**High-speed machining spindle, 40 mm body**

**Who needs it and why**
- Shops with machining centres and automatic machines that mill, slot and deburr with small cutters. Their main spindles turn too slowly for these.
- A separate brushless motor, already in our range, drives it 1:1.

**Goals**
- 1,000 to 40,000 rpm at up to 1,200 W, for hours on end, with no adjustment as it warms
- No play with a 6 mm cutter, tip 16 mm ahead of the collet, under 100 N sideways and 40 N outward pull together; 150 N push when drilling
- Runout in the collet seat: 1 µm at most
- Rotor balanced to G2.5 at top speed
- Cutters changed in the machine with hand spanners
- Worn bearings replaced in our workshop, keeping the body

**Must fit**
- Machine: a 40 mm split clamp, 20 mm wide
- Tools: customers' ER16 collets (ISO 15488), shanks 1 to 10 mm
- Motor: 30 mm register bore, 9.5 mm deep from its front face; M28 × 1 thread from 11 mm; recess 20 mm deep
- Motor's drive blade: 4.9 mm thick, 8 mm wide, tip 15 mm behind that face, 12 mm clear diameter round it; peak torque 1 N m

**Limits**
- 125 mm at most from the motor's front face to the nose, without cutter
- 1 kg at most
- Flood coolant at the nose must stay out. The motor passes on dry air, up to 60 litres a minute at 0.3 bar.

**Business**
- 1,500 a year
- Works cost €700 at most, to sell near €2,000
- Made in our own precision spindle workshop, which cannot grind threads

---

**What the cutter does to the shaft**

At 40,000 rpm, 1,200 W is 1,200 / 4,189 = 0.29 N m, so torque is small and the motor's 1 N m peak governs the drive. The side load is harder. I put two bearing groups 44 mm apart, with the cutter tip 69 mm ahead of the front one. 100 N at the tip then gives 100 × (69 + 44) / 44 = 257 N at the front and 157 N at the rear.

The 40 mm clamp limits the bearing size. A 20 × 37 mm bearing would leave a 1.5 mm wall and reach a speed factor of 28.5 × 40,000 = 1.14 million. A 17 × 30 × 7 leaves 5 mm of wall and comes to 23.5 × 40,000 = 940,000, which high-speed grease can reach. The cost aim settles the lubrication here: an oil-air unit would take a large share of €700, so the bearings are greased once. I buy sealed hybrid angular contact bearings, two of 17 × 30 × 7 in front and two of 15 × 28 × 7 behind. Each pair is in tandem and shares its load, and the pairs stand back to back.

The length limit would allow about 12 mm more between the pairs, cutting the front load to 223 N. That uses up all the reach and lengthens the deep holes in the body, and the preload below is sized for 257 N. I stay at 44 mm, which leaves 30 mm between the pairs for the 20 mm clamp.

**Keeping play out while it warms**

Clamping both pairs rigidly is the simple choice. But a shaft 20 °C hotter than the body grows 44 × 20 × 0.00001 = 0.009 mm between the pairs, enough to upset a rigid preload. So the front pair is fixed and the rear outer rings slide, pushed rearward by eight small springs through a thrust ring.

At 15 degrees of contact angle, the side load needs about 257 × tan 15° × 1.25 = 86 N of preload to keep the front pair seated. The cutter's pull takes 40 N. Air at 0.3 bar on the 20.2 mm nose takes about 10 N. That makes 136 N. Each spring is 0.5 mm wire, 6.12 N/mm, compressed 3 mm: 18.4 N, or 147 N for eight.

The springs stand in a long sleeve, the spring seat, whose flange is trapped between the front outer rings and a shoulder in the housing. Drilling thrust goes through the front pair and this flange into the housing and never loads the springs. If a pull exceeds the preload, thrust ring and seat meet after 0.1 mm.

**Coolant outside, grease inside**

The nose surface runs at 42 m/s, too fast for a rubbing lip, so I use the motor's dry air. Sending it through the bearings is the short way, but it would carry off grease. Instead, six 2.5 mm holes in the housing wall (29 mm²) take it past them. Eight holes in the front cover (39 mm²) lead it to a groove in a labyrinth ring on the shaft. It leaves through a 0.1 mm gap round the nose, 6.4 mm². As the smallest passage by more than four times, that gap sets the flow, and both ends of the bearing set stand at nearly the same pressure. The seat's bore runs 0.1 mm off the rotating spacer for 26 mm, so little air leaks between the pairs.

**Body and rotor**

The 1 kg limit leaves room for a steel body. Aluminium would open the 28 mm rear seat about 0.009 mm more than the bearing rings over 30 °C, on top of its 0.006 mm of play. I choose 420 stainless, turned, hardened and ground. The bores step down from the front, so both seats are ground from one end and the whole rotor goes in and out that way. The wall holes are gun-drilled from the rear shoulder before the air chambers are opened, then plugged with M3 screws.

The shaft is 440C stainless at 58 HRC, with journals about 3 µm over the bearing bores. We cannot grind threads, so they are cut soft, true to the centres on which the journals are later ground. No thread on the rotor has to do the centring alone: the lock nut has a pilot bore on the rear journal, and the drive fork a ground pilot in the shaft's tail.

The fork carries a 5 mm slot for the motor's blade. A floor 0.5 mm short of the blade's tip would not do: its corners are rounded 0.5 mm, so a square-edged blade could touch them and put thrust on the bearings, and a front pair 0.5 mm narrow lets the shaft sit that much further back. So the slot is 5.5 mm deep and its floor lies 13.5 mm behind the motor face, which leaves 15 − 13.5 − 0.5 − 0.5 = 0.5 mm even then. The clearance is still to be measured. Six M2 screws trim the balance, three in the labyrinth ring and three in the fork. Two planes well apart can correct a wobble as well as a heavy side.

**Gripping the cutter**

The ER16 taper goes straight into the shaft; a screwed-on chuck would add a joint to the runout. The nut has the slim M19 × 1 thread, with an off-centre lip that pulls the collet out of its taper. Flats on the shaft, 17 mm across, lie just ahead of the cover for the second spanner.

**Putting it together**

Labyrinth ring, warmed front bearings, spacer, spring seat, springs, thrust ring and rear bearings go on from the shaft's tail. The lock nut draws them home against the springs, and the fork screws in. This group is balanced, then slid into the warmed housing from the front, and the cover screws down on the front outer rings. A matched pair may be 0.5 mm narrow, so the cover stands 0.7 mm off the body and cannot land on it first. Collet and nut go on last. Low-strength thread locker holds cover, lock nut and fork, so they come apart again.

**Check against the brief**

- Speed and power: 940,000 speed factor, within reach of grease. Temperature and grease life at 40,000 rpm are to be tested. The rotor's critical speed is still to be worked out.
- Warming: the rear rings have 0.006 mm of play to slide and the springs follow. Free sliding when hot is to be tested.
- Cutting loads: "no play" is missed. When the side load reverses, the rear rings' play lets the tip shift 0.006 × 69 / 44 = 0.009 mm; a preloaded ball sleeve must take that up, as a closer sliding seat would still leave some. Nor is the preload shown to be enough, at 147 N against 136 N. Spring tolerance could use up that margin, as could friction at the rear rings, up to 157 × 0.15 = 24 N. Shallower spring pockets must raise it, and the built preload is to be tested. With the same pull, the preload nominally holds to about 113 N sideways. The 150 N push goes to the fixed front pair.
- Runout of 1 µm: not shown. Class 4 allows an inner ring 2.5 µm by itself, so the taper must be finish-ground with the shaft turning in its own bearings, also after a bearing change, then tested on every spindle.
- Balance G2.5: to be tested on every rotor; the screws provide the correction. Collet and nut turn too but go on after balancing; they must be fitted for it.
- Length: met, 112.5 mm against 125.
- Mass: met, 0.84 kg against 1.
- Clamp: met; 40 mm ground body, 30 mm between the pairs.
- Motor: met, except that the blade's end clearance is to be measured on every spindle; 30 mm register, M28 × 1, 18 mm spigot, fork tips 1 mm beyond it, inside the 20 mm recess. For the 1 N m peak, the fork's clamped face holds about 5,000 N × 5.2 mm × 0.15 = 3.9 N m; the collet's grip is to be tested.
- Collets and tool change: met; ER16 taper, a 10.5 mm bore behind it for 10 mm shanks, two flat spanners.
- Coolant and air: 6.4 mm² at 0.3 bar passes roughly 50 litres a minute. Flow and sealing are to be tested.
- Bearing change: met; the group draws out forward and the housing stays.
- Volume: turning and grinding suit 1,500 a year and need no dies.
- Works cost: not costed; the parts, hybrid bearings first, must be priced against €700 before release. Grease, catalogue bearings and threads cut on the lathe serve it.

Some weak spots stay open. The preload margin is only 11 N, and the preload adds bearing heat in light finishing. The wall outside the air holes is 1.25 mm, so the clamp must be tightened lightly, to a torque not yet worked out, between the bearings, and never with set screws. The clamp covers the body's spanner flats, so the motor must be screwed on before clamping. The collet and its nut are not stainless and rely on oil. The air must be on before the coolant; the buyer has yet to be asked for an interlock.

design.py (build123d, millimetres) builds the pieces and their assembly, and ends with product, the parts list, where each made piece names the folder of its shop programs. Its other words: bodies: what moves as one, the first standing still; joins: how the copies of a body hold; joints: a tree, each at 0 in the pose drawn; after: joints that move first; holds_by: the pair that keeps a setting, or hand, or load; stops: copies that meet at the end of a range; followers: pushed along until they touch; springs: their two ends; order: each copy with the way it comes from, and how far; show: about six seconds of the product at work; stands: false if it is held, hung or bolted down; mounted: what a wall, door or bench holds; comes_out: pulls right out; prop: only held or worked on; pushed: stays until it is moved on; part_of: the larger machine; yearly: how many are made in a year; spec: the ratings, loads, sizes and flows of such a product; turn: leaves its place by turning.

FILE: design.py
"""Separate-drive machining spindle: 40 mm body, 40,000 rpm, 1,200 W, ER16 collet."""
from math import cos, radians, sin, tan

from build123d import *

# Each piece lies along its own z, from its front face at 0 toward the motor. _D is a diameter, _Z a place on the piece,
# _X a place in the product, _AF across flats.

EDGE, CHAMFER, ROOT_R = 0.2, 0.5, 0.5
PITCH = 1  # all threads on the axis; the shaft's are cut soft, true to its grinding centres, and not ground
THREAD_LEAD = 0.7  # chamfer at a thread's start, and depth of its relief
RELIEF_W, RUN_OUT = 2, 1.5  # at a thread's end
UNDERCUT_W, UNDERCUT = 1.2, 0.25  # grinding relief at a shoulder
SLIP, CLOSE = 0.02, 0.005  # play of ground slip fits, and of the gauged ones that centre the rotor's pieces
DRILL_POINT = tan(radians(20)) / 2  # height of a 140 degree point, in diameters

# Sealed hybrid angular contact bearings 71903 C and 71902 C, two tandem pairs back to back
FRONT_BORE, FRONT_D, REAR_BORE, REAR_D, BEARING_W = 17, 30, 15, 28, 7
RACE_WALL, BEARING_EDGE, BALL_D = 2.1, 0.3, 4  # both shoulders drawn alike, with no seals or cage
PAIR_W = 2 * BEARING_W
PAIR_LOSS = 0.5  # ISO 492 class 4: a matched pair may be so much narrower
STEP_ROOM = PAIR_LOSS + 0.2  # between a clamped pair and what must not stop its clamp
FRONT_JOURNAL, REAR_JOURNAL = FRONT_BORE + 0.003, REAR_BORE + 0.003  # gauged and matched to the bearings, as are the seats
FRONT_SEAT, REAR_SEAT = FRONT_D + 0.002, REAR_D + 0.006  # the rear outer rings slide

# Housing
BODY_D, BODY_L = 40, 76.8
REGISTER_D, REGISTER_L = 30, 9.2  # centres the motor
MOTOR_THREAD, SPIGOT_L = 28, 18  # M28 x 1
REGISTER_END, HOUSING_L = BODY_L + REGISTER_L, BODY_L + SPIGOT_L
BODY_AF, NOTCH_Z, NOTCH_W, NOTCH_FLANK = 36, 39.5, 3.6, 30  # body, shaft and collet nut take flat spanners 3 thick
COVER_THREAD, SEAT_Z = 34, 8  # M34 x 1, then the front seat
FRONT_Z, REAR_Z = 10.5, 54.5  # the bearing pairs
FLANGE_T = 3  # of the spring seat
SHOULDER_Z = FRONT_Z + PAIR_W + FLANGE_T
SPRING_ROOM_D, REAR_SEAT_Z = 28.4, 48
CHAMBER_D, CHAMBER_Z, CHAMBER_END = 36, 69.5, 73.5  # air chamber behind the rear seat; the thread relief is its twin
PORT_D = 22  # air inlet
AIRWAY_D, AIRWAY_CIRCLE, AIRWAYS = 2.5, 35, range(30, 360, 60)  # in the wall from chamber to relief, 29 mm2
AIRWAY_Z = SEAT_Z - 1.2
PLUG_D, PLUG_L, PLUG_KEY, PLUG_TAP, SUNK = 3, 3, 1.5, 4.5, 0.3  # ISO 4026 M3 screws close their rear ends

# Front cover
COVER_D, COVER_T, COVER_GAP = 39.8, 3.7, STEP_ROOM  # the gap lets it bear on the outer rings
COVER_X = -COVER_T - COVER_GAP
COVER_L = FRONT_Z - COVER_X
COVER_THREAD_END = 9.9
PILOT_D = FRONT_D - SLIP
MAZE_D, MAZE_Z = (20.4, 23.4, 26), (4.9, 7.4)  # stepped labyrinth; its first gap, 6.4 mm2, throttles the air
PURGE_D, PURGE_Z, PURGE_HOLES = 2.5, 11.5, 8
PIN_HOLE_D, PIN_HOLE_DEPTH, PIN_CIRCLE = 3.2, 2.5, 30  # for a 3 mm face spanner, whose legs pass the shaft

# Collet, ISO 15488 ER16
SHANK_D = 6  # the collet is drawn closed on the shank; 4.4 more of nut travel close it to 5
GAUGE_D, GAUGE_Z, TAPER = 16, 10.3, 2 * tan(radians(8))
COLLET_D, COLLET_L, HEAD_L, HEAD_CONE_L, HEAD_TAPER = 17, 27.5, 4, 3.6, 2 * tan(radians(30))
COLLET_FACE_D = COLLET_D - HEAD_CONE_L * HEAD_TAPER
NECK_D, NECK_END = 13.8, 6.7
COLLET_TAIL_D = GAUGE_D - (COLLET_L - GAUGE_Z) * TAPER
COLLET_CONE_Z = NECK_END + 0.3
COLLET_CONE_D = GAUGE_D + (GAUGE_Z - COLLET_CONE_Z) * TAPER
SLIT_W, SLIT_L, FRONT_SLITS, REAR_SLITS = 0.6, 24.5, (0, 60, 120), (30, 90, 150)  # still 0.1 open on a 5 shank

# Collet nut, with the thread and seat of ER16M; tightened to 10 N m
NUT_X, NUT_D, NUT_L, NUT_FACE_D, NUT_CONE_L = -35.7, 23, 17.5, 17.2, 4.2
WAIST_D, WAIST_Z, WAIST_W, NUT_AF = 22.2, 12.6, 3.6, 21
NOSE_THREAD = 19  # M19 x 1
NUT_MOUTH_D, NUT_SEAT_END, NUT_ROOM_D = 13.5, 2.9, 18.2  # 30 degree seat and room for the collet's head
NUT_SEAT = [(NUT_MOUTH_D, (NUT_MOUTH_D - COLLET_FACE_D) / HEAD_TAPER), (COLLET_FACE_D + NUT_SEAT_END * HEAD_TAPER, NUT_SEAT_END)]
LIP_Z, LIP_END, LIP_D, LIP_OFFSET = 4.6, 5.6, 17.2, 1.3  # off-centre extraction lip, 1.2 deep in the collet's groove
COUNTER_D, COUNTER_L = 20.4, 4  # the thread relief lies off centre the other way and balances the lip
COUNTER_OFFSET = LIP_OFFSET * (LIP_D / COUNTER_D) ** 2 * (LIP_END - LIP_Z) / COUNTER_L
NUT_THREAD_Z = LIP_END + COUNTER_L

# Shaft
SHAFT_X = NUT_X + GAUGE_Z
BAND_D, BAND_Z, BAND_END = 20, 12, 16.5  # ground, for a dial indicator
NOSE_THREAD_L = BAND_Z - RUN_OUT  # ends in a relief, over which the nut runs on, 4.8 in all
NOSE_D, SHAFT_AF, FLAT_W = 20.2, 17, 4.4
FLAT_Z = BAND_END + FLAT_W / 2
SOCKET_D, SOCKET_L = 10.5, 24
TAPER_L = (GAUGE_D - SOCKET_D) / TAPER
RING_X = 1  # shaft shoulder
COLLAR_Z = RING_X - SHAFT_X
MIDDLE_D, MIDDLE_Z = FRONT_BORE - SLIP, FRONT_Z + PAIR_W - STEP_ROOM - SHAFT_X  # under the spacer
JOURNAL_Z = REAR_Z - STEP_ROOM - SHAFT_X
LOCK_X, LOCK_PILOT_L = REAR_Z + PAIR_W, 2.5  # the rear journal runs on into the lock nut and centres it
LOCK_THREAD, LOCK_Z = 14, LOCK_X + LOCK_PILOT_L - SHAFT_X  # M14 x 1
FORK_X = 81  # the shaft's end
SHAFT_L = FORK_X - SHAFT_X
TAIL_BORE, TAIL_BORE_L, TAIL_THREAD, TAIL_TAP_L, TAIL_DRILL_L = 7, 5, 6, 15, 18  # pilot bore and M6 for the fork
TAIL_BORE_Z = SHAFT_L - TAIL_BORE_L
TAIL_THREAD_Z = TAIL_BORE_Z - UNDERCUT_W
CENTRE_D = 8.2  # its mouth is the 60 degree centre for turning and grinding
CENTRE_Z = SHAFT_L - (CENTRE_D - TAIL_BORE) / 2 * tan(radians(60))

# Labyrinth ring
RING_L = FRONT_Z - RING_X
OUTER_GAP, INNER_GAP = 0.4, 0.15
RING_D = (MAZE_D[1] - 2 * OUTER_GAP, MAZE_D[2] - 2 * OUTER_GAP, MAZE_D[2] - 2 * INNER_GAP)
RING_STEP_Z, RING_GROOVE_D, RING_GROOVE_Z, RING_GROOVE_W, RING_HUB_Z = 2.5, 23, 5.5, 3, 9
RING_BORE = FRONT_JOURNAL + CLOSE
ABUTMENT_D, REAR_ABUTMENT_D = 20, 19  # these touch the inner rings only

# ISO 4026 M2 screws in labyrinth ring and fork: their lengths and depths trim the built rotor to G2.5
TRIM_D, TRIM_L, TRIM_KEY, TRIM_PITCH, TRIM_ANGLES = 2, 2.5, 0.9, 0.4, (0, 120, 240)
TRIM_CORE = TRIM_D - TRIM_PITCH

# Inner spacer, spring seat, preload springs and thrust ring
SPACER_X = FRONT_Z + PAIR_W
SPACER_BORE, SPACER_L = MIDDLE_D + CLOSE, REAR_Z - SPACER_X
THRUST_BORE, THRUST_T = 19.4, 3
LIFT = 0.1  # under a pull beyond the preload, seat and thrust ring meet before the labyrinth rubs
SEAT_FLANGE_D, SLEEVE_D, SLEEVE_L = FRONT_D - SLIP, REAR_D - 0.05, SPACER_L - THRUST_T - LIFT
SLEEVE_BORE = 19.2  # a long gap seal on the spacer, which keeps the air from passing through the bearings
FRONT_RECESS_D, REAR_RECESS_D, RECESS_L = 26, 24.4, 1  # these touch the outer rings only
SPRING_D, WIRE_D, SPRING_COILS, SPRING_FREE, SPRING_L = 2.5, 0.5, 13, 12.5, 9.5  # 6.1 N/mm and 18 N each
SPRINGS, SPRING_CIRCLE = range(0, 360, 45), 23.6  # 147 N: the rated side load takes 86, the cutter's pull 40, the air 10
POCKET_D, POCKET_L = SPRING_D + 0.2, SPRING_L - LIFT
SPRING_X = REAR_Z - THRUST_T - SPRING_L

# Lock nut
LOCK_L, LOCK_AF, LOCK_FLAT_L = 10, 17, 4
LOCK_BORE, LOCK_BORE_L = REAR_JOURNAL + 2 * CLOSE, LOCK_PILOT_L + 2 * STEP_ROOM

# Drive fork; its stud lies ahead of z = 0
FORK_D, FORK_L, SLOT_W = 8.5, 14.8, 5
SLOT_L, SLOT_LEAD, HUB_D, HUB_L, HUB_AF, HUB_FLAT_L = 5.5, 0.3, 14, 8.3, 12, 4  # the blade clears the floor's corners
STUD_PILOT_D, STUD_L = TAIL_BORE - CLOSE, 13
STUD_THREAD_Z = -TAIL_BORE_L - RELIEF_W
HUB_TRIM_Z, HUB_TAP_L, HUB_DRILL_L = 2.6, 4, 5.2

TOOL_X = -51.5
TOOL_L = 45
RELEASE = 720  # degrees of the nut: it takes up the lip's play, then draws the collet
SOCKET_FLOOR_X = SHAFT_X + SOCKET_L + (SOCKET_D - SHANK_D + 2 * EDGE) * DRILL_POINT
TOOL_ROOM = SOCKET_FLOOR_X - TOOL_X - TOOL_L + RELEASE / 360 * PITCH - (LIP_Z - HEAD_L)  # behind the released tool


def section(*corners):
    """The half section of a round piece, from (diameter, z) corners."""
    with BuildSketch(Plane.XZ) as sketch:
        with BuildLine():
            Polyline([(d / 2, z) for d, z in corners], close=True)
        make_face()
    return sketch.sketch


def land(d, start, end, front=0, back=0):
    """The corners of one diameter with its chamfers; negative chamfers open a bore."""
    first = [(d - 2 * front, start), (d, start + abs(front))] if front else [(d, start)]
    last = [(d, end - abs(back)), (d - 2 * back, end)] if back else [(d, end)]
    return first + last


def to_axis(corners):
    """The half section between an outline and the axis."""
    return section((0, corners[0][1]), *corners, (0, corners[-1][1]))


def polar(r, angle):
    return round(r * cos(radians(angle)), 6), round(r * sin(radians(angle)), 6)


def drilled(d, depth, tap=None, tap_depth=0):
    """A hole from z = 0 downward, with the drill's point."""
    mouth = land(tap, 0, -tap_depth) if tap else []
    with BuildPart() as hole:
        revolve(section((0, 0), *mouth, *land(d, -tap_depth, -depth), (0, -depth - d * DRILL_POINT)), Axis.Z)
    return hole.part


def trim_places(d, z):
    """On diameter d, facing outward."""
    return [Rot(Z=angle) * Location((d / 2, 0, z), (0, 90, 0)) for angle in TRIM_ANGLES]


def make_housing():
    airway = drilled(AIRWAY_D, BODY_L - AIRWAY_Z, PLUG_D, PLUG_TAP)
    with BuildPart() as housing:
        revolve(to_axis(land(BODY_D, 0, BODY_L, CHAMFER, CHAMFER)
                        + land(REGISTER_D - 2 * UNDERCUT, BODY_L, BODY_L + UNDERCUT_W)
                        + land(REGISTER_D, BODY_L + UNDERCUT_W, REGISTER_END, back=THREAD_LEAD)
                        + land(MOTOR_THREAD, REGISTER_END, HOUSING_L, back=THREAD_LEAD)), Axis.Z)
        revolve(to_axis(land(COVER_THREAD, 0, SEAT_Z - RELIEF_W, front=-EDGE)
                        + land(CHAMBER_D, SEAT_Z - RELIEF_W, SEAT_Z)
                        + land(FRONT_SEAT, SEAT_Z, SHOULDER_Z - UNDERCUT_W, front=-CHAMFER)
                        + land(FRONT_D + 2 * UNDERCUT, SHOULDER_Z - UNDERCUT_W, SHOULDER_Z)
                        + land(SPRING_ROOM_D, SHOULDER_Z, REAR_SEAT_Z - CHAMFER)
                        + land(REAR_SEAT, REAR_SEAT_Z, CHAMBER_Z)
                        + land(CHAMBER_D, CHAMBER_Z, CHAMBER_END)
                        + land(PORT_D, CHAMBER_END, HOUSING_L, back=-CHAMFER)), Axis.Z, mode=Mode.SUBTRACT)
        with Locations([(*polar(AIRWAY_CIRCLE / 2, angle), BODY_L) for angle in AIRWAYS]):
            add(airway, mode=Mode.SUBTRACT)
        depth = BODY_D - BODY_AF
        with BuildSketch(Plane.XZ) as notches:  # for a spanner
            with Locations((0, NOTCH_Z)), PolarLocations(BODY_D / 2, 2):
                Trapezoid(NOTCH_W + 2 * depth * tan(radians(NOTCH_FLANK)), depth, 90 - NOTCH_FLANK, rotation=90)
            fillet(notches.vertices(), ROOT_R)
        extrude(amount=BODY_D / 2, both=True, mode=Mode.SUBTRACT)
    return housing.part


def make_front_cover():
    thread_z = COVER_T + RUN_OUT
    with BuildPart() as cover:
        revolve(to_axis(land(COVER_D, 0, COVER_T, EDGE, EDGE)
                        + land(COVER_THREAD - 2 * THREAD_LEAD, COVER_T, thread_z)
                        + land(COVER_THREAD, thread_z, COVER_THREAD_END, back=THREAD_LEAD)
                        + land(PILOT_D, COVER_THREAD_END, COVER_L, back=EDGE)), Axis.Z)
        revolve(to_axis(land(MAZE_D[0], 0, MAZE_Z[0], front=-EDGE)
                        + land(MAZE_D[1], *MAZE_Z)
                        + land(MAZE_D[2], MAZE_Z[1], COVER_L, back=-EDGE)), Axis.Z, mode=Mode.SUBTRACT)
        with Locations((0, 0, PURGE_Z)), PolarLocations(PILOT_D / 2, PURGE_HOLES):
            Cylinder(PURGE_D / 2, 2 * (PILOT_D - MAZE_D[2]), rotation=(0, 90, 0), mode=Mode.SUBTRACT)
        with BuildSketch(), PolarLocations(PIN_CIRCLE / 2, 2):
            Circle(PIN_HOLE_D / 2)
        extrude(amount=PIN_HOLE_DEPTH, mode=Mode.SUBTRACT)
    return cover.part


def make_shaft():
    tapped = drilled(TAIL_THREAD - PITCH, TAIL_DRILL_L, TAIL_THREAD, TAIL_TAP_L)
    with BuildPart() as shaft:
        revolve(to_axis(land(NOSE_THREAD, 0, NOSE_THREAD_L, front=THREAD_LEAD)
                        + land(NOSE_THREAD - 2 * THREAD_LEAD, NOSE_THREAD_L, BAND_Z)
                        + land(BAND_D, BAND_Z, BAND_END, front=EDGE)
                        + land(NOSE_D, BAND_END, COLLAR_Z)
                        + land(FRONT_BORE - 2 * UNDERCUT, COLLAR_Z, COLLAR_Z + UNDERCUT_W)
                        + land(FRONT_JOURNAL, COLLAR_Z + UNDERCUT_W, MIDDLE_Z - EDGE)
                        + land(MIDDLE_D, MIDDLE_Z, JOURNAL_Z, back=CHAMFER)
                        + land(REAR_BORE - 2 * UNDERCUT, JOURNAL_Z, JOURNAL_Z + UNDERCUT_W)
                        + land(REAR_JOURNAL, JOURNAL_Z + UNDERCUT_W, LOCK_Z, back=EDGE)
                        + land(LOCK_THREAD - 2 * THREAD_LEAD, LOCK_Z, LOCK_Z + RELIEF_W)
                        + land(LOCK_THREAD, LOCK_Z + RELIEF_W, SHAFT_L, back=THREAD_LEAD)), Axis.Z)
        revolve(section((0, 0), (GAUGE_D, 0), (SOCKET_D, TAPER_L), (SOCKET_D, SOCKET_L),
                        (0, SOCKET_L + SOCKET_D * DRILL_POINT)), Axis.Z, mode=Mode.SUBTRACT)  # ER16 socket
        revolve(to_axis(land(TAIL_BORE + 2 * UNDERCUT, TAIL_THREAD_Z, TAIL_BORE_Z)
                        + land(TAIL_BORE, TAIL_BORE_Z, CENTRE_Z) + [(CENTRE_D, SHAFT_L)]), Axis.Z, mode=Mode.SUBTRACT)
        with Locations((0, 0, SHAFT_L)):
            add(tapped, mode=Mode.SUBTRACT)
        with BuildSketch(Plane.YZ), Locations((0, FLAT_Z)), PolarLocations(NOSE_D / 2, 2):  # spanner flats
            RectangleRounded(NOSE_D - SHAFT_AF, FLAT_W, ROOT_R)
        extrude(amount=NOSE_D / 2, both=True, mode=Mode.SUBTRACT)
    return shaft.part


def make_collet():
    with BuildPart() as collet:
        revolve(section((SHANK_D, 0), (COLLET_FACE_D, 0), *land(COLLET_D, HEAD_CONE_L, HEAD_L),
                        *land(NECK_D, HEAD_L, NECK_END), *land(COLLET_CONE_D, NECK_END, COLLET_CONE_Z),
                        (COLLET_TAIL_D, COLLET_L), (SHANK_D, COLLET_L)), Axis.Z)
        with Locations([Location((0, 0, SLIT_L / 2), angle) for angle in FRONT_SLITS]):
            Box(NUT_D, SLIT_W, SLIT_L, mode=Mode.SUBTRACT)
        with Locations([Location((0, 0, COLLET_L - SLIT_L / 2), angle) for angle in REAR_SLITS]):
            Box(NUT_D, SLIT_W, SLIT_L, mode=Mode.SUBTRACT)
    return collet.part


def make_collet_nut():
    waist, flank = (WAIST_Z - WAIST_W / 2, WAIST_Z + WAIST_W / 2), (NUT_D - WAIST_D) / 2
    with BuildPart() as nut:
        revolve(to_axis([(NUT_FACE_D, 0)] + land(NUT_D, NUT_CONE_L, waist[0], back=flank)
                        + land(NUT_D, waist[1], NUT_L, flank, EDGE)), Axis.Z)
        revolve(to_axis([(NUT_MOUTH_D, 0)] + NUT_SEAT + land(NUT_ROOM_D, NUT_SEAT_END, LIP_Z)), Axis.Z, mode=Mode.SUBTRACT)
        revolve(to_axis(land(NOSE_THREAD, NUT_THREAD_Z, NUT_L, back=-EDGE)), Axis.Z, mode=Mode.SUBTRACT)
        with BuildSketch(Plane.XY.offset(LIP_END)), Locations((-COUNTER_OFFSET, 0)):
            Circle(COUNTER_D / 2)
        extrude(amount=COUNTER_L, mode=Mode.SUBTRACT)
        with BuildSketch(Plane.XY.offset(LIP_Z)), Locations((LIP_OFFSET, 0)):
            Circle(LIP_D / 2)
        extrude(amount=LIP_END - LIP_Z, mode=Mode.SUBTRACT)
        with Locations((0, 0, WAIST_Z)), PolarLocations(NUT_D / 2, 2, 90):
            Box(NUT_D - NUT_AF, NUT_D, WAIST_W, mode=Mode.SUBTRACT)
    return nut.part


def make_labyrinth_ring():
    with BuildPart() as ring:
        revolve(to_axis(land(RING_D[0], 0, RING_STEP_Z, front=EDGE)
                        + land(RING_D[1], RING_STEP_Z, RING_GROOVE_Z)
                        + land(RING_D[2], RING_GROOVE_Z, RING_HUB_Z)
                        + land(ABUTMENT_D, RING_HUB_Z, RING_L)), Axis.Z)
        revolve(to_axis(land(RING_BORE, 0, RING_L, front=-EDGE)), Axis.Z, mode=Mode.SUBTRACT)
        with Locations((0, 0, RING_GROOVE_Z)):  # spreads the air round the shaft
            Torus((RING_GROOVE_D + RING_GROOVE_W) / 2, RING_GROOVE_W / 2, mode=Mode.SUBTRACT)
        with Locations(trim_places(RING_GROOVE_D, RING_GROOVE_Z)):
            Hole(TRIM_D / 2, RING_GROOVE_D - RING_BORE)
    return ring.part


def make_inner_spacer():
    with BuildPart() as spacer:
        revolve(to_axis(land(REAR_ABUTMENT_D, 0, SPACER_L)), Axis.Z)
        Hole(SPACER_BORE / 2)
    return spacer.part


def make_spring_seat():
    with BuildPart() as seat:
        revolve(to_axis(land(SEAT_FLANGE_D, 0, FLANGE_T, front=EDGE)
                        + land(SLEEVE_D - 2 * UNDERCUT, FLANGE_T, FLANGE_T + UNDERCUT_W)
                        + land(SLEEVE_D, FLANGE_T + UNDERCUT_W, SLEEVE_L, back=EDGE)), Axis.Z)
        revolve(to_axis(land(FRONT_RECESS_D, 0, RECESS_L) + land(SLEEVE_BORE, RECESS_L, SLEEVE_L)), Axis.Z, mode=Mode.SUBTRACT)
        with Locations([(*polar(SPRING_CIRCLE / 2, angle), SLEEVE_L) for angle in SPRINGS]):
            Hole(POCKET_D / 2, POCKET_L)
    return seat.part


def make_thrust_ring():
    with BuildPart() as ring:
        revolve(to_axis(land(SLEEVE_D, 0, THRUST_T, front=EDGE)), Axis.Z)
        revolve(to_axis(land(REAR_RECESS_D, 0, RECESS_L) + land(THRUST_BORE, RECESS_L, THRUST_T)), Axis.Z, mode=Mode.SUBTRACT)
    return ring.part


def make_preload_spring():
    with BuildPart() as spring:
        with BuildSketch():
            Circle(SPRING_D / 2)
            Circle(SPRING_D / 2 - WIRE_D, mode=Mode.SUBTRACT)
        extrude(amount=SPRING_L)
    return spring.part


def make_lock_nut():
    with BuildPart() as nut:
        revolve(to_axis(land(REAR_ABUTMENT_D, 0, LOCK_L, front=EDGE)), Axis.Z)
        revolve(to_axis(land(LOCK_BORE, 0, LOCK_BORE_L, front=-EDGE) + land(LOCK_THREAD, LOCK_BORE_L, LOCK_L)), Axis.Z, mode=Mode.SUBTRACT)
        with Locations((0, 0, LOCK_L - LOCK_FLAT_L / 2)), PolarLocations(REAR_ABUTMENT_D / 2, 2, 90):
            Box(REAR_ABUTMENT_D - LOCK_AF, REAR_ABUTMENT_D, LOCK_FLAT_L, mode=Mode.SUBTRACT)
    return nut.part


def make_drive_fork():
    trim_hole = drilled(TRIM_CORE, HUB_DRILL_L, TRIM_D, HUB_TAP_L)
    with BuildPart() as fork:
        revolve(to_axis(land(TAIL_THREAD, -STUD_L, STUD_THREAD_Z, front=THREAD_LEAD)
                        + land(TAIL_THREAD - 2 * THREAD_LEAD, STUD_THREAD_Z, -TAIL_BORE_L)
                        + land(STUD_PILOT_D, -TAIL_BORE_L, -UNDERCUT_W, front=EDGE)
                        + land(TAIL_BORE - 2 * UNDERCUT, -UNDERCUT_W, 0)
                        + land(HUB_D, 0, HUB_L, EDGE, CHAMFER) + land(FORK_D, HUB_L, FORK_L, back=EDGE)), Axis.Z)
        fillet(fork.edges().filter_by(GeomType.CIRCLE).filter_by_position(Axis.Z, HUB_L - EDGE, HUB_L + EDGE).sort_by(SortBy.RADIUS)[0], ROOT_R)
        with Locations((0, 0, HUB_L - HUB_FLAT_L / 2)), PolarLocations(HUB_D / 2, 2, 90):
            Box(HUB_D - HUB_AF, HUB_D, HUB_FLAT_L, mode=Mode.SUBTRACT)
        with BuildSketch(Plane.XZ):  # takes the motor's blade
            with Locations((0, FORK_L)):
                RectangleRounded(SLOT_W, 2 * SLOT_L, ROOT_R)
                Trapezoid(SLOT_W + 4 * SLOT_LEAD, 2 * SLOT_LEAD, 45, rotation=180)
        extrude(amount=FORK_D, both=True, mode=Mode.SUBTRACT)
        with Locations(trim_places(HUB_D, HUB_TRIM_Z)):
            add(trim_hole, mode=Mode.SUBTRACT)
    return fork.part


def make_inner_ring(bore, d):
    with BuildPart() as ring:
        revolve(section(*land(bore, 0, BEARING_W, -BEARING_EDGE, -BEARING_EDGE),
                        *land(bore + 2 * RACE_WALL, BEARING_W, 0)), Axis.Z)
        with Locations((0, 0, BEARING_W / 2)):
            Torus((bore + d) / 4, (BALL_D + SLIP) / 2, mode=Mode.SUBTRACT)
    return ring.part


def make_outer_ring(bore, d):
    """With the track that the balls sweep."""
    with BuildPart() as ring:
        revolve(section(*land(d, 0, BEARING_W, BEARING_EDGE, BEARING_EDGE),
                        *land(d - 2 * RACE_WALL, BEARING_W, 0)), Axis.Z)
        with Locations((0, 0, BEARING_W / 2)):
            Torus((bore + d) / 4, BALL_D / 2)
    return ring.part


def make_set_screw(d, length, key):
    with BuildPart() as screw:
        revolve(to_axis(land(d, -length, 0, front=0.12 * d)), Axis.Z)
        with BuildSketch():
            RegularPolygon(key / 2, 6, major_radius=False)
        extrude(amount=-0.4 * length, mode=Mode.SUBTRACT)
    return screw.part


def make_test_pin():
    with BuildPart() as pin:
        revolve(to_axis(land(SHANK_D, 0, TOOL_L, EDGE, EDGE)), Axis.Z)
    return pin.part


def on_axis(x, above=0):
    return [x, 0, BODY_D / 2 + above]


def off_axis(x, circle, angle):
    down, y = polar(circle / 2, angle)
    return [x, y, BODY_D / 2 - down]


def at(x, way=1):
    """The place of a piece whose front face lies at x; way -1 turns it round."""
    return Location(on_axis(x), (0, 90 * way, 0))


if __name__ == "__main__":
    front_inner, front_outer = make_inner_ring(FRONT_BORE, FRONT_D), make_outer_ring(FRONT_BORE, FRONT_D)
    rear_inner, rear_outer = make_inner_ring(REAR_BORE, REAR_D), make_outer_ring(REAR_BORE, REAR_D)
    front_pair, rear_pair = ([at(x), at(x + BEARING_W)] for x in (FRONT_Z, REAR_Z))
    plug, trim_screw, spring = make_set_screw(PLUG_D, PLUG_L, PLUG_KEY), make_set_screw(TRIM_D, TRIM_L, TRIM_KEY), make_preload_spring()
    trims = [at(x) * place for x, d, z in ((RING_X, RING_GROOVE_D, RING_GROOVE_Z), (FORK_X, HUB_D - 2 * SUNK, HUB_TRIM_Z))
             for place in trim_places(d, z)]
    assembly = Compound(children=[
        at(0) * make_housing(),  # Housing-1
        *[Location(off_axis(BODY_L - SUNK, AIRWAY_CIRCLE, angle), (0, 90, 0)) * plug for angle in AIRWAYS],  # Airway plug
        at(COVER_X) * make_front_cover(),  # Front cover-1
        at(SHAFT_X) * make_shaft(),  # Shaft-1
        at(NUT_X) * make_collet(),  # Collet-1
        at(NUT_X) * make_collet_nut(),  # Collet nut-1
        at(TOOL_X) * make_test_pin(),  # Test pin-1
        at(RING_X) * make_labyrinth_ring(),  # Labyrinth ring-1
        *[place * front_inner for place in front_pair],  # Front bearing inner ring
        *[place * front_outer for place in front_pair],  # Front bearing outer ring
        at(SPACER_X) * make_inner_spacer(),  # Inner spacer-1
        at(SPACER_X) * make_spring_seat(),  # Spring seat-1
        *[Location(off_axis(SPRING_X, SPRING_CIRCLE, angle), (0, 90, 0)) * spring for angle in SPRINGS],  # Preload spring
        at(REAR_Z, -1) * make_thrust_ring(),  # Thrust ring-1
        *[place * rear_inner for place in rear_pair],  # Rear bearing inner ring
        *[place * rear_outer for place in rear_pair],  # Rear bearing outer ring
        at(LOCK_X) * make_lock_nut(),  # Lock nut-1
        at(FORK_X) * make_drive_fork(),  # Drive fork-1
        *[place * trim_screw for place in trims],  # Balancing screw
    ])


def thread(male, d, start, end):
    return {"male": male, "d": d, "pitch": PITCH, "from": [0, 0, start], "to": [0, 0, end]}


def numbered(piece, count):
    return [f"{piece}-{n + 1}" for n in range(count)]


def put(way, travel, *copies):
    return {"put": list(copies), "from": way, "travel": travel}


def bearing(end, n):
    return f"{end} bearing inner ring-{n}", f"{end} bearing outer ring-{n}"


NOSE, TAIL = [-1, 0, 0], [1, 0, 0]
PLUGS, PRELOAD_SPRINGS = numbered("Airway plug", len(AIRWAYS)), numbered("Preload spring", len(SPRINGS))
TRIM_SCREWS = numbered("Balancing screw", 2 * len(TRIM_ANGLES))
FRONT_TRIM, REAR_TRIM = TRIM_SCREWS[:len(TRIM_ANGLES)], TRIM_SCREWS[len(TRIM_ANGLES):]
FRONT_BEARING = {"bought": "hybrid angular contact ball bearing 71903 C 2RZ P4, 17x30x7, greased, non-contact seals", "material": "bearing steel 100Cr6", "finish": "steel"}
REAR_BEARING = {"bought": "hybrid angular contact ball bearing 71902 C 2RZ P4, 15x28x7, greased, non-contact seals", "material": "bearing steel 100Cr6", "finish": "steel"}
STAINLESS = {"material": "stainless steel 420", "finish": "stainless steel"}
RING_STEEL = {"material": "bearing steel 100Cr6", "finish": "steel"}
ALLOY = {"material": "alloy steel 42CrMo4", "finish": "steel"}

product = {
    "name": "High-speed machining spindle, 40 mm, 40,000 rpm",
    "yearly": 1500,
    "part_of": "machining centre with a separate spindle motor",
    "stands": False,
    "mounted": ["Housing-1"],
    "pieces": {
        "Housing": {"folder": "housing", **STAINLESS, "threads": [
            thread(False, COVER_THREAD, 0, SEAT_Z - RELIEF_W),
            thread(True, MOTOR_THREAD, HOUSING_L, REGISTER_END + RUN_OUT)]},
        "Front cover": {"folder": "front_cover", "material": "stainless steel 420", "finish": "steel", "threads": [
            thread(True, COVER_THREAD, COVER_THREAD_END, COVER_T + RUN_OUT)]},
        "Shaft": {"folder": "shaft", "material": "stainless steel 440C", "finish": "stainless steel", "threads": [
            thread(True, NOSE_THREAD, 0, NOSE_THREAD_L), thread(True, LOCK_THREAD, SHAFT_L, LOCK_Z + RELIEF_W),
            thread(False, TAIL_THREAD, TAIL_THREAD_Z, SHAFT_L - TAIL_TAP_L)]},
        "Collet": {"folder": "collet", "material": "spring steel", "finish": "steel"},
        "Collet nut": {"folder": "collet_nut", **ALLOY, "threads": [thread(False, NOSE_THREAD, NUT_L, NUT_THREAD_Z)]},
        "Labyrinth ring": {"folder": "labyrinth_ring", **STAINLESS},
        "Inner spacer": {"folder": "inner_spacer", **RING_STEEL},
        "Spring seat": {"folder": "spring_seat", **ALLOY},
        "Preload spring": {"folder": "preload_spring", "material": "spring steel", "finish": "steel"},
        "Thrust ring": {"folder": "thrust_ring", **RING_STEEL},
        "Lock nut": {"folder": "lock_nut", **ALLOY, "threads": [thread(False, LOCK_THREAD, LOCK_BORE_L, LOCK_L)]},
        "Drive fork": {"folder": "drive_fork", **ALLOY, "threads": [thread(True, TAIL_THREAD, -STUD_L, STUD_THREAD_Z)]},
        "Front bearing inner ring": FRONT_BEARING,
        "Front bearing outer ring": FRONT_BEARING,
        "Rear bearing inner ring": REAR_BEARING,
        "Rear bearing outer ring": REAR_BEARING,
        "Airway plug": {"bought": "ISO4026 M3x3"},
        "Balancing screw": {"bought": "ISO4026 M2x2.5"},
        "Test pin": {"bought": "ground tool blank 6 h6 x 45", "material": "high-speed steel M2", "finish": "polished steel", "prop": True},
    },
    "bodies": {
        "housing": ["Housing-1"],  # also takes the thrust ring and rear outer rings, which slide as the shaft warms
        "rotor": ["Shaft-1", "Labyrinth ring-1", "Inner spacer-1", "Lock nut-1", "Drive fork-1", *TRIM_SCREWS,
                  *[bearing(end, n)[0] for end in ("Front", "Rear") for n in (1, 2)]],
        "nut": ["Collet nut-1"],
        "collet": ["Collet-1"],
        "tool": ["Test pin-1"],
    },
    "joins": [
        *[[bearing(end, n)[0], "Shaft-1", "press"] for end in ("Front", "Rear") for n in (1, 2)],  # fitted warm
        ["Lock nut-1", "Shaft-1", "glue"],  # low-strength thread locker, here and below; tightened to 10 N m
        ["Drive fork-1", "Shaft-1", "glue"],  # tightened to 6 N m against the shaft's end; the drive tightens it
        *[[screw, "Labyrinth ring-1", "glue"] for screw in FRONT_TRIM],
        *[[screw, "Drive fork-1", "glue"] for screw in REAR_TRIM],
        *[[plug, "Housing-1", "glue"] for plug in PLUGS],  # it also keeps the air in
        ["Front cover-1", "Housing-1", "glue"],  # likewise; tightened to 3 N m
    ],
    "joints": [
        {"name": "spindle", "type": "hinge", "on": "housing", "moves": "rotor", "at": on_axis(FRONT_Z), "axis": NOSE},
        {"name": "loosen", "type": "screw", "on": "rotor", "moves": "nut", "at": on_axis(SHAFT_X), "axis": NOSE,
         "pitch": PITCH, "range": [0, 360 * (NUT_L - GAUGE_Z) / PITCH], "comes_out": True},
        {"name": "extract", "type": "slide", "on": "rotor", "moves": "collet", "at": on_axis(SHAFT_X), "axis": NOSE,
         "range": [-0.05, COLLET_L - GAUGE_Z], "comes_out": True},
        {"name": "tool change", "type": "slide", "on": "collet", "moves": "tool", "at": on_axis(NUT_X), "axis": NOSE,
         "range": [-TOOL_ROOM, TOOL_X + TOOL_L - NUT_X], "after": {"loosen": RELEASE}, "comes_out": True, "holds_by": ["Collet-1", "Test pin-1"]},
    ],
    "springs": [{"copy": copy, "from": ["housing", off_axis(SPRING_X, SPRING_CIRCLE, angle)],
                 "to": ["housing", off_axis(SPRING_X + SPRING_L, SPRING_CIRCLE, angle)]} for copy, angle in zip(PRELOAD_SPRINGS, SPRINGS)],
    "followers": [{"joint": "extract", "between": ["Collet-1", "Collet nut-1"], "pushed": True}],
    "stops": [{"joint": "extract", "at": 0, "between": ["Collet-1", "Shaft-1"]},  # the taper stops the collet, and with it the nut
              {"joint": "tool change", "at": -TOOL_ROOM, "between": ["Test pin-1", "Shaft-1"]}],
    "order": [
        {"put": ["Housing-1"]},
        put(TAIL, 25, *PLUGS),
        {"group": "cartridge", "steps": [
            {"put": ["Shaft-1"]},
            put(TAIL, 90, "Labyrinth ring-1"),
            put(TAIL, 80, *bearing("Front", 1)),
            put(TAIL, 80, *bearing("Front", 2)),
            put(TAIL, 70, "Inner spacer-1"),
            put(TAIL, 70, "Spring seat-1"),
            put(TAIL, 50, *PRELOAD_SPRINGS),
            put(TAIL, 50, "Thrust ring-1"),
            put(TAIL, 40, *bearing("Rear", 1)),
            put(TAIL, 40, *bearing("Rear", 2)),
            put(TAIL, 25, "Lock nut-1"),  # it has about five turns of thread before the springs bear, and draws the pair home
            put(TAIL, 15, "Drive fork-1"),
            *[put([0, *polar(1, angle - 90)], 10, *screws) for angle, *screws in zip(TRIM_ANGLES, FRONT_TRIM, REAR_TRIM)]]},  # on the balancing machine
        put(NOSE, 100, "@cartridge"),
        put(NOSE, 40, "Front cover-1"),
        {"group": "chuck", "steps": [
            {"put": ["Collet nut-1"]},
            {"put": ["Collet-1"], "turn": {"at": on_axis(NUT_X + 9, 6.5), "axis": [0, -1, 0], "angle": 11.5},
             "path": [[2, 0, -0.35], [0.8, 0, 0.75], [20, 0, 0]]}]},  # tilted, hooked over the lip and swung straight
        put(NOSE, 25, "@chuck"),
        put(NOSE, 35, "Test pin-1"),  # the nut stays loose until the shank is in
    ],
    "show": [
        {"move": {"loosen": RELEASE}, "seconds": 0.8},
        {"move": {"tool change": 25}, "seconds": 0.7},
        {"move": {"tool change": 0}, "seconds": 0.7},
        {"move": {"loosen": 0}, "seconds": 0.8},
        {"move": {"spindle": 2160}, "seconds": 3, "steady": True},
    ],
    "spec": {
        "size": [FORK_X + FORK_L - NUT_X, BODY_D, BODY_D],
        "grams": 840,
        "watts": 1200,  # shaft power from the separate motor
        "mates": [["Shaft-1", "ER16M chuck"], ["Collet-1", "ER16 collet"], ["Collet nut-1", "ER16M nut"], ["Housing-1", "M28x1"]],
        "loads": [{"joint": "spindle", "newton_metres": 1},  # peak; 0.29 at full power and speed
                  {"on": "Test pin-1", "newtons": 100, "way": [0, 1, 0], "at": on_axis(TOOL_X)},
                  {"on": "Test pin-1", "newtons": 40, "way": NOSE, "at": on_axis(TOOL_X)},
                  {"on": "Shaft-1", "newtons": 150, "way": TAIL, "at": on_axis(SHAFT_X)}],
        "flows": [{"of": "air", "bar": 0.3, "in": on_axis(HOUSING_L - 2, PORT_D / 2 - 2),
                   "out": on_axis(COVER_X + 1, (NOSE_D + MAZE_D[0]) / 4)}],
    },
}
